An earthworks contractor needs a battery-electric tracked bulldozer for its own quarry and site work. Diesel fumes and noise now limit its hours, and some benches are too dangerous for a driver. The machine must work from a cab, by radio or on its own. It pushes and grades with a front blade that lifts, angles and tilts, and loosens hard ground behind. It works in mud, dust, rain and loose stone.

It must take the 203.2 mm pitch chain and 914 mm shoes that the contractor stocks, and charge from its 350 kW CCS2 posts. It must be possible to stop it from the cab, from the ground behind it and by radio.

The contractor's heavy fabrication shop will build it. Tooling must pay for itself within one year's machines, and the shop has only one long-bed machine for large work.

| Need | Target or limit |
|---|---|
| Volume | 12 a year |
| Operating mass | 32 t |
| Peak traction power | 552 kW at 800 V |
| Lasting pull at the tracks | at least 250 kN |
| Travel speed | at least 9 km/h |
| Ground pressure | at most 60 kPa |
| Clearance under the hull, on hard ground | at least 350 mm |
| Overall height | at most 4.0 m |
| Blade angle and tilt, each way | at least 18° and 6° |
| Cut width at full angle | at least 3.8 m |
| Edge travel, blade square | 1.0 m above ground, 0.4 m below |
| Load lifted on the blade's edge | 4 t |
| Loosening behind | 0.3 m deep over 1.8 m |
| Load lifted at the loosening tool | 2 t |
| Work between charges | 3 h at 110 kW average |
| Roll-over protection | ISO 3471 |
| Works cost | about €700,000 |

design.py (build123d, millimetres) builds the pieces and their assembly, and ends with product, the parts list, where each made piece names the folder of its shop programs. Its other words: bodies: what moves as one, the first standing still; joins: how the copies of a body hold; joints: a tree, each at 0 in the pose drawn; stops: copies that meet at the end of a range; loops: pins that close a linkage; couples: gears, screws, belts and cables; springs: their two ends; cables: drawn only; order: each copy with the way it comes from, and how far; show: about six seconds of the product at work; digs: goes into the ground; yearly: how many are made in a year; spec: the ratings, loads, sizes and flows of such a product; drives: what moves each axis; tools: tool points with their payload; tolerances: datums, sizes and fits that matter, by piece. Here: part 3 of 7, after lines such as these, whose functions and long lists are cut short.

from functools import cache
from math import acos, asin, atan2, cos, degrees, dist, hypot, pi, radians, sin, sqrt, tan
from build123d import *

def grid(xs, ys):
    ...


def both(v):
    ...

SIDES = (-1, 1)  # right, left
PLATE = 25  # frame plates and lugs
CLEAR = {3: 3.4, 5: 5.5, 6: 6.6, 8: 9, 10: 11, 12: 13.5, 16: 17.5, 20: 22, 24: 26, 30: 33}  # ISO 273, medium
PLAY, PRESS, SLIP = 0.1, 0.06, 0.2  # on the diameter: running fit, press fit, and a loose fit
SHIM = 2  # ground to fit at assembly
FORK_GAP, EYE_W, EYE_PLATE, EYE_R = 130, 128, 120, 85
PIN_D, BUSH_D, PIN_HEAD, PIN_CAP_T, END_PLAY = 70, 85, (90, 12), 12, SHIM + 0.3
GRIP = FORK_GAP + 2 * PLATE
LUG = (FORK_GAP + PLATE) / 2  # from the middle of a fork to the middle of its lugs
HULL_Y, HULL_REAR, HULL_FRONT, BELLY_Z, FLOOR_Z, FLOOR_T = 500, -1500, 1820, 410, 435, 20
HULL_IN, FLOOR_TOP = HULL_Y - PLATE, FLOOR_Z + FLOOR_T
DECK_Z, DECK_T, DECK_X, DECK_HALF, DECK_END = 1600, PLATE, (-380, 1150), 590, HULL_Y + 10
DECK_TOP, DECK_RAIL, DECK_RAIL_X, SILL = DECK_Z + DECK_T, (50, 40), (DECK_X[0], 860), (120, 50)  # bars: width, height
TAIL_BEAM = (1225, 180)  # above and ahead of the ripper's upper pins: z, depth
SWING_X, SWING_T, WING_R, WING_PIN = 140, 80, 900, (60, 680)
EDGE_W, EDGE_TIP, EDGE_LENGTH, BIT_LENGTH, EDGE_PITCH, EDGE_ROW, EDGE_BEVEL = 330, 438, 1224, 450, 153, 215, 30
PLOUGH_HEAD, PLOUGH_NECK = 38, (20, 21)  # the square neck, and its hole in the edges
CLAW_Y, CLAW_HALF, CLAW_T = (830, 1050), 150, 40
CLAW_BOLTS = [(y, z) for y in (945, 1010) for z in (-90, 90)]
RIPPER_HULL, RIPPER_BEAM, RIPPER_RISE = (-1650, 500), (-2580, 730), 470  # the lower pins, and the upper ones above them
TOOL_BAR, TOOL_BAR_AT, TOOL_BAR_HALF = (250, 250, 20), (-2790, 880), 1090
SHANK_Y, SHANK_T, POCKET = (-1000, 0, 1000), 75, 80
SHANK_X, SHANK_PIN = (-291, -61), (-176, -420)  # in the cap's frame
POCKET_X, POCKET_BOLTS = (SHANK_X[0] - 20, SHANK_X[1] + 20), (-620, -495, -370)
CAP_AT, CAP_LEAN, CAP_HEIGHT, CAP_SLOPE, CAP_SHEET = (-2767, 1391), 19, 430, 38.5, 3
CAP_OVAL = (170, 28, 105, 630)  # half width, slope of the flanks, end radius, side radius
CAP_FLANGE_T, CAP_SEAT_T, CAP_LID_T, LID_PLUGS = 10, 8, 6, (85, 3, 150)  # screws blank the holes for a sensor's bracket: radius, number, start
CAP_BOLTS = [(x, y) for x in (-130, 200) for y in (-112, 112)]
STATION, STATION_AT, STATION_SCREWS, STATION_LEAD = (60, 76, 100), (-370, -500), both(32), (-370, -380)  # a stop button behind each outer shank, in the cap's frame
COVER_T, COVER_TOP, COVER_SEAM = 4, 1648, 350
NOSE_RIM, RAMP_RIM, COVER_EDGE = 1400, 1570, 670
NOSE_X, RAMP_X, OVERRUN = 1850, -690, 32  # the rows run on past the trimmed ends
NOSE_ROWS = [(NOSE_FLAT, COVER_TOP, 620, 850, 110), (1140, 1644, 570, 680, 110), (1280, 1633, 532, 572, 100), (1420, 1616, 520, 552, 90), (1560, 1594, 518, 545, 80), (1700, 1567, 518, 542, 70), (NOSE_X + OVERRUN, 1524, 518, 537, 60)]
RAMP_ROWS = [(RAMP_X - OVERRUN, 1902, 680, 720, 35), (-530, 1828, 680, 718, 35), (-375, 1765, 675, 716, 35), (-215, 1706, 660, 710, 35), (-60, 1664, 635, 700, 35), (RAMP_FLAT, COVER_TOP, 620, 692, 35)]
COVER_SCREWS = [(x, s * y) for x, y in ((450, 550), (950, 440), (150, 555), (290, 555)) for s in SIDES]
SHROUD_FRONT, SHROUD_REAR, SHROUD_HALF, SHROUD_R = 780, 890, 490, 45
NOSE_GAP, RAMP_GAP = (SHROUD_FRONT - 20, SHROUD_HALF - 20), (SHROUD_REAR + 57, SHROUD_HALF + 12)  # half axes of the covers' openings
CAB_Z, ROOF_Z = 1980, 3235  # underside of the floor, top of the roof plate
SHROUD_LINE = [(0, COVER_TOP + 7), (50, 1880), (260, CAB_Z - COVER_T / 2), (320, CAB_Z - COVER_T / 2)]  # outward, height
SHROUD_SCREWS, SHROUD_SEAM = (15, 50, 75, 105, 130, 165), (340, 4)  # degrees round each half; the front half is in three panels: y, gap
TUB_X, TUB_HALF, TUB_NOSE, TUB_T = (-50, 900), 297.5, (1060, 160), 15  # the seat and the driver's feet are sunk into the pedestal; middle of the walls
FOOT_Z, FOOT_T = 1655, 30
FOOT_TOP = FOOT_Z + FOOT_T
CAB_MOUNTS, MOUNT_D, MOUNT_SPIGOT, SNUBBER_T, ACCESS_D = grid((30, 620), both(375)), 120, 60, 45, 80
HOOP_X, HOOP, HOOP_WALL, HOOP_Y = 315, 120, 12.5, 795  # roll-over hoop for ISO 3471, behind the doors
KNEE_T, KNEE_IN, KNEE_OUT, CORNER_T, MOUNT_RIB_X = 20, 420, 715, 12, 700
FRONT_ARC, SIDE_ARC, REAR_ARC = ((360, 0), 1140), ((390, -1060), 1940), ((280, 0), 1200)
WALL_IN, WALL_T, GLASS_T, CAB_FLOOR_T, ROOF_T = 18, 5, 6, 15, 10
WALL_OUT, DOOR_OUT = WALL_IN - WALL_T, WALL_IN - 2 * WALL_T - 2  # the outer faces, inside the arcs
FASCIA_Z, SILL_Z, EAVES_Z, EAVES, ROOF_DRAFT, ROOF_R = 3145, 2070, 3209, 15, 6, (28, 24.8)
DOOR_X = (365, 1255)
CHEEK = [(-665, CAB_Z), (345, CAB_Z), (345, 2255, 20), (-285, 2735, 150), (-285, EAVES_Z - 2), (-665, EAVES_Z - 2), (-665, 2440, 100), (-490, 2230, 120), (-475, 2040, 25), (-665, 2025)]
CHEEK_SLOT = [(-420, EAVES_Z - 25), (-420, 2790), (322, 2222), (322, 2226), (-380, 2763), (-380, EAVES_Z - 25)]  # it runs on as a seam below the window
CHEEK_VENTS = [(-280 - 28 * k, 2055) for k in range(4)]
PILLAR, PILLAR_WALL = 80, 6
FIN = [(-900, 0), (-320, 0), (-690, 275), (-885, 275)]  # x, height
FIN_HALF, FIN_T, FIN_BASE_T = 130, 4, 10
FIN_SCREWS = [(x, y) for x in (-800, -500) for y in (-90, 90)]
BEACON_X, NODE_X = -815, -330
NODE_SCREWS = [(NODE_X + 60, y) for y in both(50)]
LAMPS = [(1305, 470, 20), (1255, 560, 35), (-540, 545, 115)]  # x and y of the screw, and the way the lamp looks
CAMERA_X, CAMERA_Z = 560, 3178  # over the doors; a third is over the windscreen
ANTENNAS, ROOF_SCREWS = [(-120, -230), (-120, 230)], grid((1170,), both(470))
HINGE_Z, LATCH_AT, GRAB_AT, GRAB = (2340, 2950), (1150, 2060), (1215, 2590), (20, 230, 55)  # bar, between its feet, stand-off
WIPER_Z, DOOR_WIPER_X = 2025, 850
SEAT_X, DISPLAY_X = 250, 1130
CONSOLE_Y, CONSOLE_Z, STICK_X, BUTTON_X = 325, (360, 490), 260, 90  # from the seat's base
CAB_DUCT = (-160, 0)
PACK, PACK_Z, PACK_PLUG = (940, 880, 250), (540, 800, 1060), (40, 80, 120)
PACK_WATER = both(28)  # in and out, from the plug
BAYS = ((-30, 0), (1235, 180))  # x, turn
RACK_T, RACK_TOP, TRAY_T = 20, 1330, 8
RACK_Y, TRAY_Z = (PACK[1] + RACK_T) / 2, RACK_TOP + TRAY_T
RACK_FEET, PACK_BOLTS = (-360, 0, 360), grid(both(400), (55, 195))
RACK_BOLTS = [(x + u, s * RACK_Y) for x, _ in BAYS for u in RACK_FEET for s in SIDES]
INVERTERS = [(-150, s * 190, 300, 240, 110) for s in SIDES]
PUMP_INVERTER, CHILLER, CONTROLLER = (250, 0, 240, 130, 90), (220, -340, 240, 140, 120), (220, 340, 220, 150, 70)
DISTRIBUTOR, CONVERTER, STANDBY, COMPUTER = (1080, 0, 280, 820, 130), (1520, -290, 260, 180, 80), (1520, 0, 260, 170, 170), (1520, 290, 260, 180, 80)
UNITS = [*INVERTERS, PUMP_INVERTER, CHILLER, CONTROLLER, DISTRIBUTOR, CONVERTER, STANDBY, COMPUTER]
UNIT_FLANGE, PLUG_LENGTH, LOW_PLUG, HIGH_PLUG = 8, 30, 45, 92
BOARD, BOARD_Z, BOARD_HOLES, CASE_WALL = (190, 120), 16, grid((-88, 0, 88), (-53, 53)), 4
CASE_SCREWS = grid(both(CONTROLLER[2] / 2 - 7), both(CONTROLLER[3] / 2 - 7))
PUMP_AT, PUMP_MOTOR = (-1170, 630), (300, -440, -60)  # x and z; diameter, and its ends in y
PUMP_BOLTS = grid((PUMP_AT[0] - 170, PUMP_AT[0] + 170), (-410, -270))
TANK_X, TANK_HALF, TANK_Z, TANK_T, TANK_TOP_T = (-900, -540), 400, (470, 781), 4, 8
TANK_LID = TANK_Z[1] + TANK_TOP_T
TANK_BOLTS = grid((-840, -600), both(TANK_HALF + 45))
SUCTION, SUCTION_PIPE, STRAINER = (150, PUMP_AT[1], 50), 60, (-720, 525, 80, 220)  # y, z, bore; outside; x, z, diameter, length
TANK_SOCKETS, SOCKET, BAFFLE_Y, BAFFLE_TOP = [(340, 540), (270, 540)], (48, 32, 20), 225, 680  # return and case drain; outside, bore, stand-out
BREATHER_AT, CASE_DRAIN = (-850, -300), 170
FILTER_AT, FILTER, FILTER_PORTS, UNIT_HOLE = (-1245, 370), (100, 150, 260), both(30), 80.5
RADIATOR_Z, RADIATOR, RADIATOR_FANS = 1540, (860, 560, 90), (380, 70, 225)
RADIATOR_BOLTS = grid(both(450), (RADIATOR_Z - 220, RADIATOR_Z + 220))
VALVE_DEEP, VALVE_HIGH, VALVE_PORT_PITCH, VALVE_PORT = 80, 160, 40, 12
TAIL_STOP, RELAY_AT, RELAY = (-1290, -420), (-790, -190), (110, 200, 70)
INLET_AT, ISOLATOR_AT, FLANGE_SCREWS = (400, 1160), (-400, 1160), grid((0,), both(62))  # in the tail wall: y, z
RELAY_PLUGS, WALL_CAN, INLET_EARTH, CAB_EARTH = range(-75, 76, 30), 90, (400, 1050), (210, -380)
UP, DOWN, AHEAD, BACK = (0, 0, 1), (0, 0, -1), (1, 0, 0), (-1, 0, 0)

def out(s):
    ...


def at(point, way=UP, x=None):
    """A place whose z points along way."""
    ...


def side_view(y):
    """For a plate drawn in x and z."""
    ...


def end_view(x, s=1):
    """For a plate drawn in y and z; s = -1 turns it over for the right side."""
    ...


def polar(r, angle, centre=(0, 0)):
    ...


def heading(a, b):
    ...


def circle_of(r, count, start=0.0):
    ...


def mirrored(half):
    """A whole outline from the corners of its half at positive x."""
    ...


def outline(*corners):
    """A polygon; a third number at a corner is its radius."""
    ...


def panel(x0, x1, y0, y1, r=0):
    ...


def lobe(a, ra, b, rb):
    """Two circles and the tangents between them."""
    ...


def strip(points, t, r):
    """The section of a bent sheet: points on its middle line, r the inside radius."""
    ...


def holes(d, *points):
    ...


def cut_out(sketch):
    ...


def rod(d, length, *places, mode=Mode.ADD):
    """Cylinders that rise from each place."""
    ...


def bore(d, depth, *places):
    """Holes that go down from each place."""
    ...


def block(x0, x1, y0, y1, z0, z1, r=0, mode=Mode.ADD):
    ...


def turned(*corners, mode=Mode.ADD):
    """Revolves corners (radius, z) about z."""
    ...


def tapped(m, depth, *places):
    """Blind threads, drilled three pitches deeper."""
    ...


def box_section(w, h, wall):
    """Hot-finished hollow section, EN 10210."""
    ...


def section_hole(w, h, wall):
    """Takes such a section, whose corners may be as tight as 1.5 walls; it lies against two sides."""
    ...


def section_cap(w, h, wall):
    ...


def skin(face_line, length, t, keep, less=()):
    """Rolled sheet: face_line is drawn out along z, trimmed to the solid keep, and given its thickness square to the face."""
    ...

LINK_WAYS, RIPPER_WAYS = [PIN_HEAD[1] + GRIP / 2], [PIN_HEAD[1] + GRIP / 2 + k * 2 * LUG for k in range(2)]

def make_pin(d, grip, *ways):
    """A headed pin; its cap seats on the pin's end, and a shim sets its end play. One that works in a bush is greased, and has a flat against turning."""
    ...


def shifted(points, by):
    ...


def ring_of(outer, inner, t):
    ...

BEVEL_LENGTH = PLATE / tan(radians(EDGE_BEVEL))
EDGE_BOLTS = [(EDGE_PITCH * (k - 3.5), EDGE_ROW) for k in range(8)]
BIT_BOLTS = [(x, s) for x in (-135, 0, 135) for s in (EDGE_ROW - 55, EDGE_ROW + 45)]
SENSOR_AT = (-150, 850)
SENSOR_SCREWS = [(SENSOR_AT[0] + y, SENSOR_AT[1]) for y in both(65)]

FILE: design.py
def claw_plate(inner, t, hole):
    with BuildPart() as p:
        with BuildSketch():
            add(panel(inner, CLAW_Y[1], *both(CLAW_HALF), 15))
            holes(hole, *CLAW_BOLTS)
        extrude(amount=t / 2, both=True)
    return p.part


@cache
def make_claw_block():
    return claw_plate(WING_R + 4, SWING_T, 24)


@cache
def make_claw_shim():
    return claw_plate(WING_R + 4, SHIM, CLEAR[24])


@cache
def make_claw():
    return claw_plate(CLAW_Y[0], CLAW_T, CLEAR[24])


def edge_plate(length, bolts):
    """x along the edge, y = 0 where the seat begins; the front is bevelled."""
    with BuildPart() as p:
        with BuildSketch(Plane.YZ):
            add(outline((EDGE_W - EDGE_TIP, 0), (EDGE_W - EDGE_TIP, PLATE), (BEVEL_LENGTH - EDGE_TIP, PLATE), (-EDGE_TIP, 0)))
        extrude(amount=length / 2 - 1, both=True)
        with Locations(*(Pos(x, -s, PLATE) for x, s in bolts)):
            CounterSinkHole(PLOUGH_NECK[1] / 2 - 0.5, PLOUGH_HEAD / 2, PLATE, counter_sink_angle=90)
            Box(PLOUGH_NECK[1], PLOUGH_NECK[1], 2 * PLATE, mode=Mode.SUBTRACT)
    return p.part


@cache
def make_cutting_edge():
    return edge_plate(EDGE_LENGTH, EDGE_BOLTS)


@cache
def make_end_bit():
    return edge_plate(BIT_LENGTH, BIT_BOLTS)


@cache
def make_plough_bolt():
    with BuildPart() as p:
        turned((0, -70), (10, -70), (10, 10 - PLOUGH_HEAD / 2), (PLOUGH_HEAD / 2, 0), (0, 0))
        block(*both(PLOUGH_NECK[0] / 2 + 0.1), *both(PLOUGH_NECK[0] / 2 + 0.1), -20, -1, 1)
    return p.part


def make_blade_sensor():
    with BuildPart() as p:
        block(-80, 80, -40, 40, 0, 6, 10)
        block(-48, 48, -40, 40, 0, 45, 10)
        bore(CLEAR[8], 6, *(Pos(y - SENSOR_AT[0], 0, 6) for y, _ in SENSOR_SCREWS))
    return p.part


# ---------------------------------------------------------------- ripper
def upper(pin):
    return (pin[0], pin[1] + RIPPER_RISE)


def leaning(x, z):
    """From the cap's frame, which leans forward with the shank."""
    return polar(z, 90 - CAP_LEAN, polar(x, -CAP_LEAN, CAP_AT))


def under_cap(s, depth):
    """s along the cap's rim, depth below it."""
    return polar(-depth, 90 + CAP_SLOPE - CAP_LEAN, polar(s, CAP_SLOPE - CAP_LEAN, CAP_AT))


POCKET_SCREWS = [*(under_cap(s, 60) for s in (0, -140, -400)), (-3200, 835), (-3100, 800)]  # they keep the threads for wear plates clean


def bar_hole():
    return Pos(TOOL_BAR_AT) * section_hole(*TOOL_BAR)


@cache
def make_hull_lug():
    """Its waist clears the cylinder at full depth."""
    (x, low), top = RIPPER_HULL, upper(RIPPER_HULL)[1]
    edge, waist = x - EYE_R, x - 40
    with BuildPart() as p:
        with BuildSketch():
            add(outline((HULL_REAR, BELLY_Z), (edge, BELLY_Z, 80), (edge, low + 30, 80), (waist, low + 120, 80), (waist, top - 120, 80), (edge, top - 30, 80), (edge, top + 75, 75), (HULL_REAR, TAIL_BEAM[0] + 15)))
            holes(PIN_D, RIPPER_HULL, upper(RIPPER_HULL))
        extrude(amount=PLATE / 2, both=True)
    return p.part


@cache
def make_bar_lug():
    (x, z), top = RIPPER_BEAM, upper(RIPPER_BEAM)[1]
    with BuildPart() as p:
        with BuildSketch():
            add(outline((-2955, 715, 60), (x + EYE_R, z - 105, 85), (x + EYE_R, z + 60, 60), (x - 30, z + 160, 60), (x - 30, top - 160, 60), (x + EYE_R, top - 60, 60), (x + EYE_R, top + EYE_R, 80), (x - 60, top + EYE_R, 80), (-2955, 1020, 60)))
            holes(PIN_D, RIPPER_BEAM, upper(RIPPER_BEAM))
            cut_out(bar_hole())
        extrude(amount=PLATE / 2, both=True)
    return p.part


@cache
def make_ripper_link():
    length = dist(RIPPER_HULL, RIPPER_BEAM)
    with BuildPart() as p:
        with BuildSketch() as s:
            SlotCenterToCenter(length, 110)
            with Locations(*((x, 0) for x in both(length / 2))):
                Circle(EYE_R - 7)
            fillet(s.vertices().filter_by(lambda v: abs(v.Y) > 1), 120)
            holes(BUSH_D, *((x, 0) for x in both(length / 2)))
        extrude(amount=EYE_PLATE / 2, both=True)
    return p.part


def make_ripper_pin():
    return make_pin(PIN_D, GRIP + 2 * LUG, *RIPPER_WAYS)


def make_tool_bar():
    with BuildPart() as p:
        extrude(box_section(*TOOL_BAR), TOOL_BAR_HALF, both=True)
    return p.part


@cache
def make_bar_cap():
    return section_cap(*TOOL_BAR)


@cache
def make_pocket_plate():
    depth = CAP_FLANGE_T + CAP_SEAT_T
    with BuildPart() as p:
        with BuildSketch():
            add(outline((*under_cap(-540, depth), 40), (-3410, 900, 60), (-3270, 812), (-3010, 720, 60), (-2630, 715, 50), (-2630, 1040, 50), (-2790, 1130, 80), (-2720, 1310, 80), under_cap(360, depth + 50), under_cap(400, depth)))
            holes(PIN_D, leaning(*SHANK_PIN))
            holes(CLEAR[16], *(leaning(*c) for c in grid(POCKET_X, POCKET_BOLTS)))
            holes(CLEAR[8], *(leaning(STATION_AT[0], STATION_AT[1] + z) for z in STATION_SCREWS))
            holes(16, leaning(*STATION_LEAD))
            holes(10, *POCKET_SCREWS)
            cut_out(bar_hole())
        extrude(amount=PLATE / 2, both=True)
    return p.part


@cache
def make_pocket_block():
    with BuildPart() as p:
        block(-19, 19, -660, -330, *both(POCKET / 2))
        bore(16, POCKET, *(Pos(0, z, POCKET / 2) for z in POCKET_BOLTS))
    return p.part


@cache
def make_stop_station():
    """A mushroom button on its case, which is screwed to a pocket plate by either side; the button looks along -x."""
    deep, wide, high = STATION
    with BuildPart() as p:
        block(*both(deep / 2), *both(wide / 2), *both(high / 2), 6)
        add(at((-deep / 2, 0, 0), BACK) * make_stop_button())
        rod(22, 20, (0, 0, high / 2))  # gland
        bore(8, 14, *(at((0, s * wide / 2, z), out(s)) for z in STATION_SCREWS for s in SIDES))
    return p.part


SHANK_TIP, TIP_PIN = (-3004, 255), (-3112, 415)


def shank_outline():
    return outline((*leaning(SHANK_X[0], 60), 40), (*leaning(SHANK_X[1], 60), 40), (*leaning(SHANK_X[1], -850), 120), (-3052, 345, 12), (-3080, 325, 12), (*leaning(SHANK_X[0], -975), 90))


@cache
def make_shank():
    with BuildPart() as p:
        with BuildSketch():
            add(shank_outline())
            holes(PIN_D + SLIP, leaning(*SHANK_PIN))
            holes(20, TIP_PIN)
        extrude(amount=SHANK_T / 2, both=True)
    return p.part


@cache
def make_ripper_tip():
    with BuildPart() as p:
        extrude(outline((*SHANK_TIP, 5), (-3068, 490), (-3205, 415), (-3085, 300)), SHANK_T / 2 + 12, both=True)
        extrude(shank_outline(), SHANK_T / 2 + 0.5, both=True, mode=Mode.SUBTRACT)
        bore(20, 200, Pos(*TIP_PIN, 100))
    return p.part


@cache
def make_tip_pin():
    return ring_of(20, 12, SHANK_T + 20)


def make_shank_pin():
    return make_pin(PIN_D, POCKET + 2 * PLATE)


def oval(grow):
    """Corners of the cap's section: a rhombus whose corners are rounded until little is straight."""
    half, slope, end, side = CAP_OVAL[0] + grow, radians(CAP_OVAL[1]), CAP_OVAL[2] + grow, CAP_OVAL[3] + grow
    y = half + side * (1 / cos(slope) - 1)
    return [(y / tan(slope), 0, end), (0, y, side), (-y / tan(slope), 0, end), (0, -y, side)]


@cache
def make_cap_shell():
    inner = outline(*oval(-CAP_SHEET))
    seam = inner.edges().filter_by(GeomType.LINE).sort_by_distance((400, 50, 0))[0] @ 0.5
    rise, lift = tan(radians(CAP_SLOPE)), CAP_SHEET * tan(radians(CAP_SLOPE)) / 2 + 0.05
    side = outline(*((x, x * rise + lift * (1 + x / 355)) for x in both(400)), (400, CAP_HEIGHT), (-400, CAP_HEIGHT))
    with BuildPart() as p:
        add(skin(inner, 1000, CAP_SHEET, Solid.extrude((side_view(300) * side).face(), (0, -600, 0)), [Solid.make_cylinder(0.25, 1000, Plane(seam))]))
    return p.part


@cache
def make_cap_lid():
    with BuildPart() as p:
        with BuildSketch():
            add(outline(*oval(0)))
            holes(8, *circle_of(*LID_PLUGS))
        extrude(amount=CAP_LID_T)
    return p.part


def cap_foot(grow):
    with BuildSketch(mode=Mode.PRIVATE) as s:
        add(scale(outline(*oval(grow)), (1 / cos(radians(CAP_SLOPE)), 1, 1), about=(0, 0, 0), mode=Mode.PRIVATE))
    return s.sketch


@cache
def make_cap_flange():
    with BuildPart() as p:
        with BuildSketch():
            add(cap_foot(5))
            cut_out(panel(-400, 260, -62, 62, 40))
            holes(10, *CAP_BOLTS)
        extrude(amount=-CAP_FLANGE_T)
    return p.part


@cache
def make_cap_seat():
    with BuildPart() as p:
        with BuildSketch():
            add(cap_foot(5))
            cut_out(panel(-392, -48, *both(POCKET / 2), 5))
            holes(CLEAR[10], *CAP_BOLTS)
        extrude(amount=-CAP_SEAT_T)
    return p.part


# ---------------------------------------------------------------- deck covers and pedestal
def cover_body(rows, rim, flat_to, wall):
    """A smooth crown through rows that runs out level to flat_to; wall gives the room inside."""
    def section(x, top, half, foot, r, slope):
        lean = (foot - half) / (top - rim)
        drop, inward = wall * hypot(1, slope), wall * hypot(1, lean)
        corners = [(foot - inward + 3 * lean * wall, rim - 3 * wall), (half - inward + lean * drop, top - drop, r - wall)]
        return (end_view(x) * outline(*mirrored(corners))).face()
    level = min(rows, key=lambda r: abs(r[0] - flat_to))
    slopes = [0 if r is level else (rows[min(k + 1, len(rows) - 1)][1] - rows[max(k - 1, 0)][1]) / (rows[min(k + 1, len(rows) - 1)][0] - rows[max(k - 1, 0)][0]) for k, r in enumerate(rows)]
    with BuildPart(mode=Mode.PRIVATE) as p:
        loft([section(*r, slope) for r, slope in zip(rows, slopes)])
        extrude(section(*level, 0), dir=(flat_to - level[0], 0, 0), amount=abs(flat_to - level[0]))
    return p.part


def pedestal_gap(length, width):
    with BuildSketch(mode=Mode.PRIVATE) as s:
        with Locations((COVER_SEAM, 0)):
            Ellipse(length, width)
    return s.sketch


def nose_plan():
    """What the router leaves of the nose cover."""
    with BuildSketch(mode=Mode.PRIVATE) as s:
        half = [(COVER_SEAM + 2, COVER_EDGE), (990, COVER_EDGE, 40), (1070, 595, 100), (1290, 558, 200), (NOSE_X, 558)]
        add(outline(*half, *((c[0], -c[1], *c[2:]) for c in half[::-1])))
        cut_out(pedestal_gap(*NOSE_GAP))
    return s.sketch


def make_nose_cover():
    with BuildPart() as p:
        add(cover_body(NOSE_ROWS, NOSE_RIM, COVER_SEAM - OVERRUN, 0))
        add(cover_body(NOSE_ROWS, NOSE_RIM, COVER_SEAM - OVERRUN, COVER_T), mode=Mode.SUBTRACT)
        extrude(nose_plan(), CAB_Z, mode=Mode.INTERSECT)
        bore(CLEAR[10], 20, *(Pos(*c, COVER_TOP) for c in COVER_SCREWS if c[0] > COVER_SEAM))
    return p.part


def ramp_plan():
    with BuildSketch(mode=Mode.PRIVATE) as s:
        add(panel(RAMP_X, COVER_SEAM - 2, *both(800)))
        cut_out(pedestal_gap(*RAMP_GAP))
    return s.sketch


def make_ramp_cover():
    with BuildPart() as p:
        add(cover_body(RAMP_ROWS, RAMP_RIM, COVER_SEAM + OVERRUN, 0))
        add(cover_body(RAMP_ROWS, RAMP_RIM, COVER_SEAM + OVERRUN, COVER_T), mode=Mode.SUBTRACT)
        extrude(ramp_plan(), CAB_Z, mode=Mode.INTERSECT)
        bore(CLEAR[10], 20, *(Pos(*c, COVER_TOP) for c in COVER_SCREWS if c[0] < COVER_SEAM))
    return p.part


@cache
def make_cover_spacer():
    with BuildPart() as p:
        rod(30, COVER_TOP - COVER_T - DECK_TOP, (0, 0, 0))
        bore(CLEAR[10], 40, Pos(0, 0, 35))
    return p.part


def shroud_rim(length, outward, angle):
    """A point outward of the half ellipse, which bulges along x from the seam."""
    s, c = sin(radians(angle)), cos(radians(angle))
    return polar(outward, degrees(atan2(length * c, SHROUD_HALF * s)), (length * s, SHROUD_HALF * c))


def shroud_screws(length):
    return [shroud_rim(length, SHROUD_LINE[-1][0] - 22, a) for a in SHROUD_SCREWS]


def round_pedestal(length, section):
    """Sweeps a section, drawn outward and upward, round the half ellipse."""
    with BuildPart(mode=Mode.PRIVATE) as p:
        with BuildLine() as path:
            EllipticalCenterArc((0, 0), length, SHROUD_HALF, start_angle=-90, arc_size=180)
        with BuildSketch(Plane((0, -SHROUD_HALF, 0), x_dir=out(-1), z_dir=BACK)):
            add(section)
        sweep(path=path.line)
    return p.part


def shroud_line():
    (u0, z0), (u1, z1) = SHROUD_LINE[:2]
    return [(u0 - 20 * (u1 - u0) / (z1 - z0), z0 - 20), *SHROUD_LINE[1:]]


@cache
def make_shroud(length, right=-1000, left=1000):
    with BuildSketch() as section:
        add(strip(shroud_line(), COVER_T, SHROUD_R))
        add(panel(-50, 400, SHROUD_LINE[0][1], CAB_Z + 1), mode=Mode.INTERSECT)
    with BuildPart() as p:
        add(round_pedestal(length, section.sketch))
        bore(CLEAR[8], 8, *(Pos(*c, CAB_Z + 1) for c in shroud_screws(length)))
        block(-10, 2 * length, right, left, DECK_Z, CAB_Z + 10, mode=Mode.INTERSECT)
    return p.part


def make_front_shroud():
    return make_shroud(SHROUD_FRONT, *both(SHROUD_SEAM[0]))


def make_right_shroud():
    return make_shroud(SHROUD_FRONT, left=-sum(SHROUD_SEAM))


def make_left_shroud():
    return make_shroud(SHROUD_FRONT, right=sum(SHROUD_SEAM))


def make_rear_shroud():
    return make_shroud(SHROUD_REAR)


# ---------------------------------------------------------------- cab
def cab_corner(front, inset=WALL_IN):
    """Where the arcs meet on the left."""
    (centre, r), (side, big) = FRONT_ARC if front else REAR_ARC, SIDE_ARC
    r, big, apart = r - inset, big - inset, dist(centre, side)
    spread = degrees(acos((big ** 2 + apart ** 2 - r ** 2) / (2 * big * apart)))
    return Vector(polar(big, heading(side, centre) + (-spread if front else spread), side))


def cab_plan(inset, corner=0):
    front, rear, half = cab_corner(True, inset), cab_corner(False, inset), SIDE_ARC[0][1] + SIDE_ARC[1] - inset
    with BuildSketch(mode=Mode.PRIVATE) as s:
        with BuildLine():
            ThreePointArc((front.X, -front.Y), (FRONT_ARC[0][0] + FRONT_ARC[1] - inset, 0), front)
            ThreePointArc(front, (SIDE_ARC[0][0], half), rear)
            ThreePointArc(rear, (REAR_ARC[0][0] - REAR_ARC[1] + inset, 0), (rear.X, -rear.Y))
            ThreePointArc((rear.X, -rear.Y), (SIDE_ARC[0][0], -half), (front.X, -front.Y))
        make_face()
        if corner:
            fillet(s.vertices(), corner)
    return s.sketch


def on_side(x, inset=0):
    """The point of the left side's arc at x."""
    (cx, cy), r = SIDE_ARC
    return (x, cy + sqrt((r - inset) ** 2 - (x - cx) ** 2))


def side_place(x, z, inset, s):
    """On the side's arc, z looking out and x forward."""
    a = radians(heading(SIDE_ARC[0], on_side(x, inset)))
    return at((x, s * on_side(x, inset)[1], z), (cos(a), s * sin(a), 0), (sin(a), -s * cos(a), 0))


def rolled(arc, middle, inset, t, shape, *windows):
    """A sheet on one of the plan's arcs, trimmed to shape as seen from the direction middle."""
    line = Edge.make_three_point_arc(*(polar(arc[1] - inset, middle + a, arc[0]) for a in (-60, 0, 60)))
    view = side_view(0) if middle == 90 else end_view(0)
    keep, *less = (Solid.extrude((view * Pos(0, 0, -2000) * s).face(), view.z_axis.direction * 4000) for s in (shape, *windows))
    return skin(line, 4000, t, keep, less)


def side_window(grow):
    return outline((270 + grow, 2325 - grow, 20), (270 + grow, FASCIA_Z - 45 + grow, 20), (-240 - grow, FASCIA_Z - 45 + grow, 20), (-240 - grow, 2765 - grow / 2, 110))


def door_gap():
    return panel(DOOR_X[0] + 25, DOOR_X[1] - 35, CAB_Z + 45, FASCIA_Z - 25, 40)


def make_front_wall():
    half = cab_corner(True).Y - 1
    with BuildPart() as p:
        add(rolled(FRONT_ARC, 0, WALL_IN, WALL_T, panel(-half, half, CAB_Z, ROOF_Z), panel(50 - half, half - 50, SILL_Z + 40, FASCIA_Z - 30, 50)))
        bore(20.5, 20, at((FRONT_ARC[0][0] + FRONT_ARC[1] - 5, 0, WIPER_Z), AHEAD))
        bore(16, 20, at((FRONT_ARC[0][0] + FRONT_ARC[1] - 5, 0, CAMERA_Z), AHEAD))
    return p.part


def make_rear_wall():
    half = cab_corner(False).Y - 1
    with BuildPart() as p:
        add(rolled(REAR_ARC, 180, WALL_IN, WALL_T, panel(-half, half, CAB_Z, ROOF_Z), panel(70 - half, half - 70, 2450, FASCIA_Z - 45, 50)))
    return p.part


@cache
def make_left_wall():
    shape = panel(cab_corner(False).X + 1, cab_corner(True).X - 1, CAB_Z, ROOF_Z)
    with BuildPart() as p:
        add(rolled(SIDE_ARC, 90, WALL_IN, WALL_T, shape, door_gap(), side_window(0)))
        bore(16, 20, side_place(CAMERA_X, CAMERA_Z, WALL_OUT, 1) * Pos(0, 0, 5))
    return p.part

@cache
def make_left_door():
    with BuildPart() as p:
        add(rolled(SIDE_ARC, 90, WALL_IN - WALL_T - 2, WALL_T, panel(*DOOR_X, CAB_Z + 15, FASCIA_Z - 5, 25), panel(DOOR_X[0] + 70, DOOR_X[1] - 110, SILL_Z + 50, FASCIA_Z - 60, 50)))
        bore(20.5, 20, side_place(DOOR_WIPER_X, WIPER_Z + 45, DOOR_OUT, 1) * Pos(0, 0, 5))
        bore(22.5, 20, side_place(*LATCH_AT, DOOR_OUT, 1) * Pos(0, 0, 5))
    return p.part


@cache
def make_left_door_seal():
    with BuildPart() as p:
        add(rolled(SIDE_ARC, 90, WALL_IN - WALL_T, 3, panel(DOOR_X[0] + 8, DOOR_X[1] - 8, CAB_Z + 22, FASCIA_Z - 10, 25), door_gap()))
    return p.part


@cache
def make_left_door_glass():
    with BuildPart() as p:
        add(rolled(SIDE_ARC, 90, WALL_IN - 2 * WALL_T - 2, GLASS_T, panel(DOOR_X[0] + 35, DOOR_X[1] - 75, SILL_Z + 25, FASCIA_Z - 15, 30)))
    return p.part


@cache
def make_left_window():
    with BuildPart() as p:
        add(rolled(SIDE_ARC, 90, WALL_IN - WALL_T, GLASS_T, side_window(28)))
    return p.part


def make_windscreen():
    half = cab_corner(True).Y - 15
    with BuildPart() as p:
        add(rolled(FRONT_ARC, 0, WALL_IN - WALL_T, GLASS_T, panel(-half, half, SILL_Z, FASCIA_Z - 3, 30)))
    return p.part


def make_rear_window():
    half = cab_corner(False).Y - 35
    with BuildPart() as p:
        add(rolled(REAR_ARC, 180, WALL_IN - WALL_T, GLASS_T, panel(-half, half, 2415, FASCIA_Z - 10, 30)))
    return p.part


@cache
def make_left_cheek():
    with BuildPart() as p:
        add(rolled(SIDE_ARC, 90, WALL_IN - WALL_T, 3, outline(*CHEEK), outline(*CHEEK_SLOT),
                   *(Pos(c) * outline((0, 0), (-18, 0), (-48, 70), (-30, 70)) for c in CHEEK_VENTS)))
    return p.part


def other_hand(piece):
    with BuildPart() as p:
        add(mirror(piece, Plane.XZ, mode=Mode.PRIVATE))
    return p.part


def make_right_wall():
    return other_hand(make_left_wall())


def make_right_door():
    return other_hand(make_left_door())


def make_right_door_seal():
    return other_hand(make_left_door_seal())


def make_right_door_glass():
    return other_hand(make_left_door_glass())


def make_right_window():
    return other_hand(make_left_window())


def make_right_cheek():
    return other_hand(make_left_cheek())


def floor_screws():
    return [(COVER_SEAM + s * (x + 1), s * y) for s, length in ((1, SHROUD_FRONT), (-1, SHROUD_REAR)) for x, y in shroud_screws(length)]


SEAT_BOLTS = grid((SEAT_X - 130, SEAT_X + 130), both(170))
DISPLAY_BOLTS = grid((DISPLAY_X,), both(55))
COOLER_BOLTS = grid((-500,), both(300))


TUB_LINE = [(TUB_X[1], -TUB_HALF), (TUB_NOSE[0], -TUB_NOSE[1]), TUB_NOSE, (TUB_X[1], TUB_HALF)]
TUB_IN, TUB_OUT = TUB_HALF - TUB_T / 2, TUB_HALF + TUB_T / 2
KNEE_X, CORNER_X = ([HOOP_X + u for u in both((HOOP + t) / 2)] for t in (KNEE_T, CORNER_T))


def make_cab_floor():
    well = [(TUB_X[0] + TUB_T / 2, TUB_IN), (TUB_X[1] - 5, TUB_IN), (TUB_NOSE[0] - TUB_T / 2, TUB_NOSE[1] - 5, 30)]
    with BuildPart() as p:
        with BuildSketch():
            add(cab_plan(WALL_IN))
            cut_out(outline(*well, *((c[0], -c[1], *c[2:]) for c in well[::-1])))
            for x in KNEE_X:
                cut_out(panel(x - (KNEE_T + 1) / 2, x + (KNEE_T + 1) / 2, *both(KNEE_OUT + 0.5)))
            holes(8, *floor_screws())
            holes(12, *DISPLAY_BOLTS, *COOLER_BOLTS)
            holes(ACCESS_D, *CAB_MOUNTS)
            holes(90, CAB_DUCT)
            holes(160, *grid([COOLER_BOLTS[0][0]], both(130)))  # outside air to and from the air conditioner
        extrude(amount=CAB_FLOOR_T)
    return p.part


@cache
def make_floor_plug():
    with BuildPart() as p:
        turned((0, -12), (ACCESS_D / 2 + 0.3, -12), (ACCESS_D / 2 + 0.3, 0), (ACCESS_D / 2 + 4, 0), (ACCESS_D / 2 + 4, 3), (0, 3))
    return p.part


def roof_units():
    """The lamps: the screw's place, x the way they look."""
    return [Pos(x, s * y, ROOF_Z + COVER_T) * Rot(0, 0, s * a) for x, y, a in LAMPS for s in SIDES]


def roof_holes():
    """Screws of the lamps; the holes for their leads, and for the fin's leads."""
    return [point(u)[:2] for u in roof_units()], [point(u, (-45, 0, 0))[:2] for u in roof_units()] + [(-650, 0)]


def make_roof_plate():
    screws, leads = roof_holes()
    with BuildPart() as p:
        with BuildSketch():
            add(cab_plan(WALL_IN))
            holes(10, *screws, *ROOF_SCREWS)
            holes(16.5, *leads)
            holes(16, *ANTENNAS)
            holes(CLEAR[10], *FIN_SCREWS, *NODE_SCREWS)
        extrude(amount=-ROOF_T)
    return p.part


def roof_body(wall):
    deep = ROOF_Z + COVER_T - EAVES_Z + 3 * wall
    flare = deep * tan(radians(ROOF_DRAFT))
    with BuildPart(mode=Mode.PRIVATE) as p:
        extrude(Pos(0, 0, -deep) * cab_plan(wall - EAVES - flare, 34 - wall + flare), deep - wall, dir=UP, taper=ROOF_DRAFT)
        fillet(p.faces().sort_by(Axis.Z)[-1].edges(), ROOF_R[wall > 0])
    return p.part


def make_roof_cap():
    screws, leads = roof_holes()
    with BuildPart() as p:
        add(roof_body(0))
        add(roof_body(COVER_T), mode=Mode.SUBTRACT)
        bore(CLEAR[10], 10, *(Pos(*c, 1) for c in screws + ROOF_SCREWS + FIN_SCREWS + NODE_SCREWS))
        bore(16.5, 10, *(Pos(*c, 1) for c in leads + ANTENNAS))
    return p.part


@cache
def make_pillar():
    with BuildPart() as p:
        extrude(box_section(PILLAR, PILLAR, PILLAR_WALL), ROOF_Z - ROOF_T - CAB_Z - CAB_FLOOR_T)
    return p.part


@cache
def make_hoop_post():
    with BuildPart() as p:
        extrude(box_section(HOOP, HOOP, HOOP_WALL), ROOF_Z - ROOF_T - CAB_Z - CAB_FLOOR_T)
    return p.part


def make_hoop_beam():
    with BuildPart() as p:
        extrude(box_section(HOOP, HOOP, HOOP_WALL), HOOP_Y - HOOP / 2, both=True)
    return p.part


@cache
def make_hoop_corner():
    inner, outer, top = HOOP_Y - HOOP / 2, HOOP_Y + HOOP / 2 - 10, ROOF_Z - ROOF_T - 10
    with BuildPart() as p:
        with BuildSketch():
            add(outline((outer, top), (inner - 220, top), (inner - 220, top - 100), (inner + 10, top - 320), (outer, top - 320)))
        extrude(amount=CORNER_T / 2, both=True)
    return p.part


@cache
def make_hoop_knee():
    """Carries the post's foot through the floor to the tub, inside the shroud."""
    outer, floor = HOOP_Y + HOOP / 2 - 10, CAB_Z + CAB_FLOOR_T
    with BuildPart() as p:
        with BuildSketch():
            add(outline((TUB_OUT, FOOT_TOP), (445, FOOT_TOP), (515, 1890, 100), (KNEE_OUT, CAB_Z), (KNEE_OUT, floor), (outer, floor), (outer, 2270), (HOOP_Y - HOOP / 2, 2270),
                        (KNEE_IN, 2090, 30), (KNEE_IN, floor), (TUB_OUT, floor)))
        extrude(amount=KNEE_T / 2, both=True)
    return p.part


@cache
def make_tub_side():
    corner = TUB_T / 2 * sin(radians(heading(*TUB_LINE[:2])))  # of the nose
    with BuildPart() as p:
        block(TUB_X[0] + TUB_T / 2, TUB_X[1] - corner, FOOT_TOP, CAB_Z, *both(TUB_T / 2))
    return p.part


def make_tub_back():
    with BuildPart() as p:
        with BuildSketch():
            add(outline(*mirrored([(415, FOOT_TOP), (460, 1890, 100), (620, CAB_Z)])))
        extrude(amount=TUB_T / 2, both=True)
    return p.part


def make_tub_nose():
    with BuildPart() as p:
        extrude(Pos(0, 0, FOOT_TOP) * strip(TUB_LINE, TUB_T, 30), CAB_Z - FOOT_TOP, dir=UP)
    return p.part


@cache
def make_mount_rib():
    with BuildPart() as p:
        with BuildSketch():
            add(outline((TUB_OUT, FOOT_TOP), (420, FOOT_TOP), (460, 1890, 100), (600, CAB_Z), (TUB_OUT, CAB_Z)))
        extrude(amount=TUB_T / 2, both=True)
    return p.part


def make_tub_floor():
    half = [(TUB_X[0] - 15, 425, 10), (100, 450), (560, 450), (MOUNT_RIB_X + 15, 425), (TUB_X[1] + 10, 325), (TUB_NOSE[0] + 14, TUB_NOSE[1] + 8)]
    with BuildPart() as p:
        with BuildSketch():
            add(outline(*half, *((c[0], -c[1], *c[2:]) for c in half[::-1])))
            holes(MOUNT_SPIGOT + 0.5, *CAB_MOUNTS)
            holes(12, *SEAT_BOLTS)
            holes(8, CAB_EARTH)
        extrude(amount=FOOT_T)
    return p.part


@cache
def make_cab_mount():
    """Rubber on a steel sleeve, which reaches through the tub's floor."""
    high, r = FOOT_Z - DECK_TOP, MOUNT_D / 2
    with BuildPart() as p:
        turned((CLEAR[30] / 2, 0), (r, 0), (r, 5), (r - 4, high / 2, 15), (r, high - 5), (r, high), (MOUNT_SPIGOT / 2, high), (MOUNT_SPIGOT / 2, high + FOOT_T), (CLEAR[30] / 2, high + FOOT_T))
    return p.part


@cache
def make_cab_snubber():
    """Rubber under a steel washer that is twice as wide as the hole, and holds the cab if the machine rolls over."""
    r = MOUNT_D / 2
    with BuildPart() as p:
        turned((CLEAR[30] / 2, 0), (r - 5, 0), (r - 5, SNUBBER_T - 20), (r, SNUBBER_T - 20), (r, SNUBBER_T), (CLEAR[30] / 2, SNUBBER_T))
    return p.part


def make_fin_base():
    with BuildPart() as p:
        with BuildSketch():
            add(panel(FIN[0][0], FIN[1][0], *both(FIN_HALF)))
            holes(10, *FIN_SCREWS)
            holes(30, (-650, 0))
        extrude(amount=FIN_BASE_T)
    return p.part


def fin_line():
    return [(FIN[0][0] + 5, FIN_BASE_T), (FIN[3][0], FIN[3][1]), FIN[2], (FIN[1][0] - 20, FIN_BASE_T + 1.62)]


def make_fin_spine():
    back, top, brow, toe = fin_line()
    with BuildPart() as p:
        with BuildSketch():
            add(strip([(top[0], back[1]), top, brow, toe], FIN_T, 15))
        extrude(amount=FIN_HALF - FIN_T, both=True)
        bore(16, 10, at((BEACON_X, top[1] + 5, 0), out(1)), at((top[0] - 5, 170, 0), BACK))
    return p.part


@cache
def make_fin_side():
    back, top, brow, toe = fin_line()
    with BuildPart() as p:
        with BuildSketch():
            add(outline((top[0] - 2, back[1]), (toe[0] + 5, back[1]), (brow[0] + 1, brow[1] + 2, 18), (top[0] - 2, top[1] + 2, 18)))
        extrude(amount=FIN_T / 2, both=True)
    return p.part


def make_beacon():
    with BuildPart() as p:
        turned((0, -18), (8, -18), (8, 0), (45, 0), (45, 35), (41, 35), (39, 80, 18), (0, 80))
    return p.part


@cache
def make_work_lamp():
    """On its bracket, which reaches over the roof's edge."""
    head_d, head_length = 95, 70
    with BuildPart() as p:
        block(-62, 160, -20, 20, 1, 6, 8)
        block(-20, 20, -20, 20, 0, 1)
        revolve(Pos(140, 0, -12) * outline((0, 0), (0, 0.3 * head_d), (0.4 * head_length, head_d / 2), (head_length, head_d / 2), (head_length, 0.44 * head_d), (head_length - 4, 0.42 * head_d), (head_length - 4, 0)), Axis((0, 0, -12), AHEAD))
        bore(CLEAR[10], 6, Pos(0, 0, 6))
    return p.part


@cache
def make_antenna():
    with BuildPart() as p:
        turned((0, -30), (8, -30), (8, 0), (70, 0), (70, 12), (50, 30, 30), (0, 30))
    return p.part


@cache
def make_stud_camera():
    with BuildPart() as p:
        turned((0, -18), (8, -18), (8, 0), (22, 0), (22, 18, 8), (12, 20), (12, 26), (0, 26))
    return p.part


@cache
def make_wiper(reach, lean, wall_r):
    """Parallel-arm wiper, parked: its spindle along z, y up, the blade upright at the arm's end."""
    tip = polar(reach, lean)
    drop = tip[0] ** 2 / 2 / wall_r
    with BuildPart() as p:
        turned((0, -25), (10, -25), (10, 0), (22, 0), (22, 54), (0, 54))
        block(-20, 55, -12, 12, 42, 54) if tip[0] > 0 else block(-55, 20, -12, 12, 42, 54)
        for shift in (0, 40 if tip[0] > 0 else -40):
            arm = Vector(*tip, -5 - drop)
            rod(12, arm.length, Plane((shift, 0, 48), z_dir=arm).location)
        block(tip[0] - 48, tip[0] + 48, tip[1] - 12, tip[1] + 12, 34 - drop, 50 - drop)
        block(tip[0] - 6, tip[0] + 6, tip[1] - 330, tip[1] + 330, 14 - drop, 36 - drop)
    return p.part


@cache
def make_wiper_motor():
    with BuildPart() as p:
        block(-35, 45, -22, 22, 12, 56, 10)
        rod(36, 12, (0, 0, 0))
        rod(42, 90, at((45, 0, 34), AHEAD))
        bore(20, 24, at((0, 0, 0), DOWN))
    return p.part


def make_seat():
    """Air-sprung seat with its two armrests."""
    with BuildPart() as p:
        block(-170, 170, -200, 200, 0, 10, 20)
        block(-105, 150, -135, 135, 10, 170, 25)
        extrude(side_view(0) * outline((-240, 170, 20), (270, 170, 30), (290, 300, 45), (-130, 275, 60), (-230, 880, 40), (-340, 865, 40)), 250, both=True)
        extrude(side_view(0) * outline((-320, 850), (-260, 850), (-240, 1070, 35), (-340, 1070, 35)), 130, both=True)
        for s in SIDES:
            block(-150, 320, s * CONSOLE_Y - 75, s * CONSOLE_Y + 75, *CONSOLE_Z, 30)
            block(-230, -100, s * 260 - 25, s * 260 + 25, CONSOLE_Z[0], CONSOLE_Z[0] + 60)
            bore(40, 30, Pos(STICK_X, s * CONSOLE_Y, CONSOLE_Z[1]))
            bore(22, 16, Pos(BUTTON_X, s * CONSOLE_Y, CONSOLE_Z[1]))
        bore(CLEAR[12], 10, *(Pos(x - SEAT_X, y, 10) for x, y in SEAT_BOLTS))
    return p.part


@cache
def make_joystick():
    with BuildPart() as p:
        turned((0, -25), (20, -25), (20, 0), (45, 0), (45, 8), (14, 50), (14, 70), (24, 110, 30), (27, 175, 18), (0, 175))
    return p.part


def make_display():
    """Touch screen on its stand."""
    with BuildPart() as p:
        block(-40, 40, -80, 80, 0, 10, 10)
        rod(50, 180, (0, 0, 10))
        extrude(side_view(0) * outline((-55, 160, 8), (-10, 145, 8), (70, 350, 8), (25, 365, 8)), 170, both=True)
        bore(CLEAR[12], 10, *(Pos(0, y, 10) for _, y in DISPLAY_BOLTS))
    return p.part


def make_air_conditioner():
    with BuildPart() as p:
        block(-60, 60, -330, 330, 0, 10, 10)
        block(-180, 200, -270, 270, 0, 330, 40)
        for y in (-160, 0, 160):
            block(-80, 120, y - 50, y + 50, 322, 330, 15, Mode.SUBTRACT)
        bore(CLEAR[12], 10, *(Pos(0, y, 10) for _, y in COOLER_BOLTS))
    return p.part


HINGE_R, HINGE_OFF = 11, 24  # barrel, and its axis outside the wall


@cache
def make_hinge_post():
    """The fixed half: two knuckles and the pin, on a leaf that lies on the wall. The pin is along y."""
    with BuildPart() as p:
        for y in (-50, 25):
            rod(2 * HINGE_R, 25, at((0, y, 0), out(1)))
            block(-12, 0, y, y + 25, -HINGE_OFF, 0)
        rod(10, 100, at((0, -50, 0), out(1)))
        block(-24, -12, -50, 50, -HINGE_OFF, -5)  # stop
    return p.part


@cache
def make_hinge_leaf():
    with BuildPart() as p:
        rod(2 * HINGE_R, 49, at((0, -24.5, 0), out(1)))
        block(0, 36, -24.5, 24.5, 7 - HINGE_OFF, -9)
        block(-5, 5, -24.5, 24.5, 0, 22)
        bore(10 + PLAY, 50, at((0, 25, 0), out(1)))
    return p.part


@cache
def make_latch_body():
    with BuildPart() as p:
        turned((6 + PLAY / 2, -14.5), (11, -14.5), (11, 0), (22, 0), (20, 6), (6 + PLAY / 2, 6))
    return p.part


@cache
def make_latch_handle():
    with BuildPart() as p:
        turned((0, -20.7), (6, -20.7), (6, 6.2), (14, 6.2), (14, 32), (0, 32))
        block(-120, 0, -11, 11, 20, 32, 8)
    return p.part


@cache
def make_latch_cam():
    with BuildPart() as p:
        with BuildSketch(Plane.XY.offset(-14.7)):
            add(lobe((0, 0), 16, (80, 0), 11))
            holes(12, (0, 0))
        extrude(amount=-6)
        rod(26, 25, (0, 0, -45.7))
        block(-11, 11, -32, 32, -57, -45, 8)  # the handle inside
    return p.part


@cache
def make_grab_handle():
    d, span, off = GRAB
    with BuildPart() as p:
        with BuildLine(Plane.YZ) as path:
            FilletPolyline((-span / 2, 0), (-span / 2, off), (span / 2, off), (span / 2, 0), radius=1.5 * d)
        with BuildSketch(Pos(0, -span / 2)):
            Circle(d / 2)
        sweep(path=path.line)
    return p.part


def make_roof_node():
    with BuildPart() as p:
        block(-110, 110, -80, 80, -45, 0, 12)
        bore(10, 16, *(Pos(x - NODE_X, y, 0) for x, y in NODE_SCREWS))
    return p.part


# ---------------------------------------------------------------- battery, electrics and hydraulics
@cache
def make_battery_pack():
    (length, width, height), (deep, half, high) = PACK, PACK_PLUG
    with BuildPart() as p:
        block(*both(length / 2), *both(width / 2), 0, height - 14, 25)
        block(*both(length / 2 - 12), *both(width / 2 - 12), 0, height, 25)  # lid
        block(length / 2, length / 2 + deep, -half, half, high - 50, high + 50)  # contactor, fuse and manifold
        rod(36, PLUG_LENGTH, at((length / 2 + deep / 2, half, high), out(1)))
        rod(26, PLUG_LENGTH, *(at((length / 2 + deep / 2, -half, high + z), out(-1)) for z in PACK_WATER))
        bore(12, 24, *(at((x, s * width / 2, z), out(s)) for x, z in PACK_BOLTS for s in SIDES))
    return p.part


@cache
def make_rack_side():
    half = PACK[0] / 2
    with BuildPart() as p:
        with BuildSketch():
            add(outline(*mirrored([(half - 80, FLOOR_TOP), (half, PACK_Z[0]), (half, RACK_TOP)])))
            holes(CLEAR[12], *((x, z + u) for x, u in PACK_BOLTS for z in PACK_Z))
            for x in both(180):
                cut_out(panel(x - 150, x + 150, PACK_Z[0] + 20, RACK_TOP - 80, 60))
        extrude(amount=RACK_T / 2, both=True)
        tapped(12, 24, *(at((x, z, 0), out(way)) for x in RACK_FEET for z, way in ((FLOOR_TOP, -1), (RACK_TOP, 1))))
    return p.part


def unit_bolts(unit):
    x, y, length, width, _ = unit
    return shifted(grid(both(length / 2 - 30), both(width / 2 + 12)), (x, y))


def make_tray(x):
    with BuildPart() as p:
        with BuildSketch():
            add(panel(x - PACK[0] / 2, x + PACK[0] / 2, *both(RACK_Y + 14), 15))
            holes(CLEAR[12], *(c for c in RACK_BOLTS if abs(c[0] - x) < PACK[0] / 2))
            holes(8, *(c for unit in UNITS for c in unit_bolts(unit) if abs(c[0] - x) < PACK[0] / 2))
        extrude(amount=TRAY_T)
    return p.part


def make_rear_tray():
    return make_tray(BAYS[0][0])


def make_front_tray():
    return make_tray(BAYS[1][0])


def sealed_case(length, width, height, plugs):
    """Adds a case on its flange; each plug is (end, y, z, diameter)."""
    block(*both(length / 2), *both(width / 2 + 22), 0, UNIT_FLANGE, 8)
    block(*both(length / 2), *both(width / 2), 0, height, 10)
    for end, y, z, d in plugs:
        rod(d, PLUG_LENGTH, at((end * length / 2, y, z), (end, 0, 0)))
    bore(CLEAR[8], UNIT_FLANGE, *(Pos(*c, UNIT_FLANGE) for c in unit_bolts((0, 0, length, width, height))))


@cache
def make_unit(length, width, height, *plugs):
    with BuildPart() as p:
        sealed_case(length, width, height, plugs)
        block(*both(length / 2 - 14), *both(width / 2 - 14), height - 2, height, 6, Mode.SUBTRACT)
    return p.part


PHASES, DC_POLES, CHARGE_POLES, SIGNAL_Y, COOLANT_Y, PACK_LANES = (-45, 0, 45), both(25), (120, 165), 230, 92, (280, 330, 380)


def make_inverter():
    return make_unit(*INVERTERS[0][2:], *((-1, y, LOW_PLUG, 32) for y in (*PHASES, *both(COOLANT_Y))), *((1, y, LOW_PLUG, 32) for y in DC_POLES), *((end, 0, HIGH_PLUG, 20) for end in SIDES))


def make_pump_inverter():
    return make_unit(*PUMP_INVERTER[2:], (-1, 0, LOW_PLUG, 36), (1, 0, LOW_PLUG, 36), (1, 42, LOW_PLUG, 20), (-1, 45, LOW_PLUG, 24), (1, -45, LOW_PLUG, 24))


def make_chiller():
    return make_unit(*CHILLER[2:], *((1, y, z, 28) for y in (-40, 0) for z in (LOW_PLUG, HIGH_PLUG)), (1, 40, LOW_PLUG, 24), (-1, -45, LOW_PLUG, 24), (-1, 0, HIGH_PLUG, 24))


def make_distributor():
    lanes = [*PACK_LANES, *(INVERTERS[1][1] + y for y in DC_POLES)]
    return make_unit(*DISTRIBUTOR[2:], *((-1, s * y, LOW_PLUG, 36) for y in lanes for s in SIDES), (-1, 0, LOW_PLUG, 36), *((-1, y, HIGH_PLUG, 36) for y in (-120, -70, 70, *CHARGE_POLES)),
                     *((-1, y, HIGH_PLUG, 24) for y in both(SIGNAL_Y)), (1, CONVERTER[1], LOW_PLUG, 24))


def make_converter():
    return make_unit(*CONVERTER[2:], (-1, 0, LOW_PLUG, 24), (-1, 55, LOW_PLUG, 24))


def make_standby_battery():
    return make_unit(*STANDBY[2:], *((-1, y, z, 24) for y in both(50) for z in (LOW_PLUG, 150)))


def make_computer():
    return make_unit(*COMPUTER[2:], *((end, y, LOW_PLUG, 24) for end in SIDES for y in (-50, 0, 50)), (-1, -76, LOW_PLUG, 20))


CASE_PLUGS = (-45, -15, 15, 45)


def make_controller_case():
    length, width, height = CONTROLLER[2:]
    with BuildPart() as p:
        sealed_case(length, width, height, [(end, y, LOW_PLUG, 26) for end in SIDES for y in CASE_PLUGS])
        block(*both(length / 2 - CASE_WALL), *both(width / 2 - CASE_WALL), CASE_WALL, height, 6, Mode.SUBTRACT)
        rod(12, height, *((*c, 0) for c in CASE_SCREWS))
        rod(7, BOARD_Z, *((*c, 0) for c in BOARD_HOLES))
        bore(5, 14, *(Pos(*c, height) for c in CASE_SCREWS))
        bore(3, 9, *(Pos(*c, BOARD_Z) for c in BOARD_HOLES))
    return p.part


def make_controller_lid():
    with BuildPart() as p:
        block(*both(CONTROLLER[2] / 2), *both(CONTROLLER[3] / 2), 0, CASE_WALL, 10)
        bore(CLEAR[5], CASE_WALL, *(Pos(*c, CASE_WALL) for c in CASE_SCREWS))
    return p.part


def make_control_board():
    with BuildPart() as p:
        with BuildSketch():
            add(panel(*both(BOARD[0] / 2), *both(BOARD[1] / 2)))
            holes(3.2, *BOARD_HOLES)
        extrude(amount=1.6)
    return p.part


PUMP_WATER = (-120, -190)  # in and out
PUMP_FLANGE = grid(both(57.25), both(57.25))  # SAE C, four bolts


def make_pump_motor():
    """Its shaft is along y."""
    (d, back, face), foot = PUMP_MOTOR, FLOOR_TOP - PUMP_AT[1]
    with BuildPart() as p:
        rod(d, face - back, at((0, back, 0), out(1)))
        block(-195, 195, back, -240, foot, foot + 20, 10)
        block(-110, 110, back + 20, -260, foot, -60)
        block(-60, 60, -390, -250, 100, d / 2 + 50, 10)  # terminal box
        rod(24, 40, *((0, y, d / 2 - 10) for y in PUMP_WATER))
        bore(127, 14, at((0, face, 0), out(1)))
        bore(12, 26, *(at((x, face, z), out(1)) for x, z in PUMP_FLANGE))
        bore(CLEAR[12], 20, *(Pos(x - PUMP_AT[0], y, foot + 20) for x, y in PUMP_BOLTS))
    return p.part


def make_pump():
    face = PUMP_MOTOR[2]
    with BuildPart() as p:
        rod(127 - PLAY, 12, at((0, face - 12, 0), out(1)))
        extrude(side_view(face + 20) * panel(-76, 76, -76, 76, 16), 20)
        rod(125, 100, at((0, face, 0), out(1)))
        extrude(side_view(face + 300) * panel(-95, 95, -95, 95, 35), 210)
        rod(70, 15, at((95, SUCTION[0], 0), AHEAD))
        rod(50, 15, at((-95, 100, 0), BACK))  # SAE 1 in, code 61
        rod(32, 15, (0, CASE_DRAIN, 95))  # on top, so that the case stays full
        bore(CLEAR[12], 20, *(at((x, face + 20, z), out(1)) for x, z in PUMP_FLANGE))
    return p.part


def make_tank_shell():
    (back, front), (low, high), half = TANK_X, TANK_Z, TANK_T / 2
    with BuildPart() as p:
        with BuildSketch(Plane.XZ):
            add(strip([(back + half, high), (back + half, low + half), (front - TANK_TOP_T, low + half)], TANK_T, 8))
        extrude(amount=TANK_HALF, both=True)
        bore(SUCTION_PIPE + SLIP, TANK_T, at((back, *SUCTION[:2]), BACK))
        bore(SOCKET[0] + SLIP, TANK_T, *(at((back, *c), BACK) for c in TANK_SOCKETS))
    return p.part


@cache
def make_tank_socket():
    return ring_of(*SOCKET[:2], 2 * SOCKET[2])


def make_tank_baffle():
    """The oil that comes back passes over it, or through its lower corner."""
    (back, front), low = (TANK_X[0] + TANK_T, TANK_X[1] - TANK_TOP_T), TANK_Z[0] + TANK_T
    with BuildPart() as p:
        with BuildSketch():
            add(outline((back, low + 15), (back + 15, low), (front - 110, low), (front, low + 110), (front, BAFFLE_TOP), (back, BAFFLE_TOP)))
        extrude(amount=TANK_T / 2, both=True)
    return p.part


def make_strainer():
    """It lies in the middle of the tank's floor, where the oil stays on any slope."""
    (y, high, _), (x, low, d, length), mouth, r = SUCTION, STRAINER, TANK_X[0] - SOCKET[2], SUCTION_PIPE / 2
    with BuildPart() as p:
        rod(SUCTION_PIPE, x + r + 5 - mouth, at((mouth, y, high), AHEAD))
        block(x - r - 5, x + r + 5, y - r - 5, y + r + 5, low - d / 2 - 2, high + r + 5, 10)
        rod(d, y + length / 2, at((x, y, low), out(-1)))
    return p.part


def make_breather():
    with BuildPart() as p:
        turned((0, -10), (10, -10), (10, 0), (16, 0), (16, 14), (30, 14), (30, 60, 8), (0, 60))
    return p.part


@cache
def make_tank_end():
    half = TANK_T / 2
    with BuildPart() as p:
        with BuildSketch(Plane.YZ):
            add(strip([(half, TANK_LID), (half, FLOOR_TOP + half), (62, FLOOR_TOP + half)], TANK_T, 6))
        extrude(amount=(TANK_X[1] - TANK_X[0]) / 2, both=True)
        bore(CLEAR[12], TANK_T, *(Pos(x - sum(TANK_X) / 2, y - TANK_HALF, FLOOR_TOP + TANK_T) for x, y in TANK_BOLTS if y > 0))
    return p.part


def make_tank_top():
    x, z = TANK_X[1] - TANK_TOP_T / 2, TANK_LID - TANK_TOP_T / 2
    with BuildPart() as p:
        with BuildSketch(Plane.XZ):
            add(strip([(TANK_X[0], z), (x, z), (x, TANK_Z[0])], TANK_TOP_T, 12))
        extrude(amount=TANK_HALF, both=True)
        bore(20, TANK_TOP_T, Pos(*BREATHER_AT, TANK_LID))
    return p.part


def hung_case(length, width, height):
    """Adds a case that two screws hold under a plate."""
    block(*both(length / 2), *both(width / 2), -height, 0, 12)
    bore(8, 16, *(Pos(*c, 0) for c in FLANGE_SCREWS))


def make_oil_filter():
    """Hangs under the tail deck; its element is changed, and the tank filled, through the cap above."""
    with BuildPart() as p:
        hung_case(*FILTER)
        turned((0, 0), (39, 0), (39, 30, 6), (0, 30))
        rod(44, 15, *((0, y, -FILTER[2] - 15) for y in FILTER_PORTS))
    return p.part


def make_safety_relay():
    with BuildPart() as p:
        hung_case(*RELAY)
        rod(18, 15, *((0, y, -RELAY[2] - 15) for y in RELAY_PLUGS))
    return p.part


def wall_case():
    """Adds a can that goes through the tail wall, on its flange."""
    block(-50, 50, -76, 76, 0, 8, 20)
    rod(80, WALL_CAN, (0, 0, -WALL_CAN))
    bore(CLEAR[8], 8, *(Pos(*c, 8) for c in FLANGE_SCREWS))


def make_charge_inlet():  # IEC 62196-3, configuration FF, with its cap on
    with BuildPart() as p:
        wall_case()
        extrude(lobe((0, 14), 36, (0, -20), 30), 32, dir=UP)
    return p.part


def make_isolator():
    with BuildPart() as p:
        wall_case()
        rod(64, 20, (0, 0, 0))
        block(-9, 9, -45, 45, 20, 45, 6)
    return p.part


RADIATOR_PORTS = [(40, 15 - RADIATOR[1] / 2), (INVERTERS[1][1] + COOLANT_Y, RADIATOR[1] / 2 - 25), (120, 15 - RADIATOR[1] / 2), (400, 25 - RADIATOR[1] / 2)]  # drives' flow and return, third loop, oil


def make_radiator():
    """Water and oil cores and two fans; z points into the hull."""
    (width, height, deep), (fan, shroud, apart) = RADIATOR, RADIATOR_FANS
    with BuildPart() as p:
        block(*both(width / 2), *both(height / 2), 0, deep, 10)
        block(*both(width / 2 + 38), *both(height / 2 - 30), 0, 8, 10)
        rod(fan, shroud, *((x, 0, deep) for x in both(apart)))
        bore(fan - 16, shroud, *(Pos(x, 0, deep + shroud) for x in both(apart)))
        rod(120, shroud, *((x, 0, deep) for x in both(apart)))
        with BuildSketch(*(Plane((x, 0, deep + shroud)) for x in both(apart))):  # finger guards
            for a in (0, 45, 90, 135):
                Rectangle(fan - 8, 10, rotation=a)
        extrude(amount=-8)
        rod(26, PLUG_LENGTH, *((s * x, y, deep) for x, y in RADIATOR_PORTS for s in SIDES))
        bore(CLEAR[12], 8, *(Pos(y, z - RADIATOR_Z, 8) for y, z in RADIATOR_BOLTS))
    return p.part


def valve_ports(valve):
    return [VALVE_PORT_PITCH * (k + 0.5 - valve[2] / 2) for k in range(valve[2])]


def valve_bolts(valve):
    return grid(both(valve[1] - 20), both(VALVE_HIGH / 2 - 18))


def valve_window(valve):
    return panel(*both(VALVE_PORT_PITCH * valve[2] / 2 + 5), -22, 22, 15)


def make_valve(valve):
    """Proportional valves in one block, bolted from outside; z points into the hull, and the ports stand in the wall's window."""
    with BuildPart() as p:
        block(*both(valve[1]), *both(VALVE_HIGH / 2), 0, VALVE_DEEP, 6)
        rod(30, VALVE_PORT, *((x, 0, -VALVE_PORT) for x in valve_ports(valve)))
        rod(36, 60, *(at((x, -VALVE_HIGH / 2, VALVE_DEEP / 2), out(-1)) for x in valve_ports(valve)))  # solenoids
        bore(12, 30, *(at((*c, 0), DOWN) for c in valve_bolts(valve)))
    return p.part


@cache
def make_stop_button():
    with BuildPart() as p:
        turned((0, -13), (11, -13), (11, 0), (15, 0), (15, 11), (9, 11), (9, 20), (20, 20), (20, 39, 9), (0, 39))
    return p.part
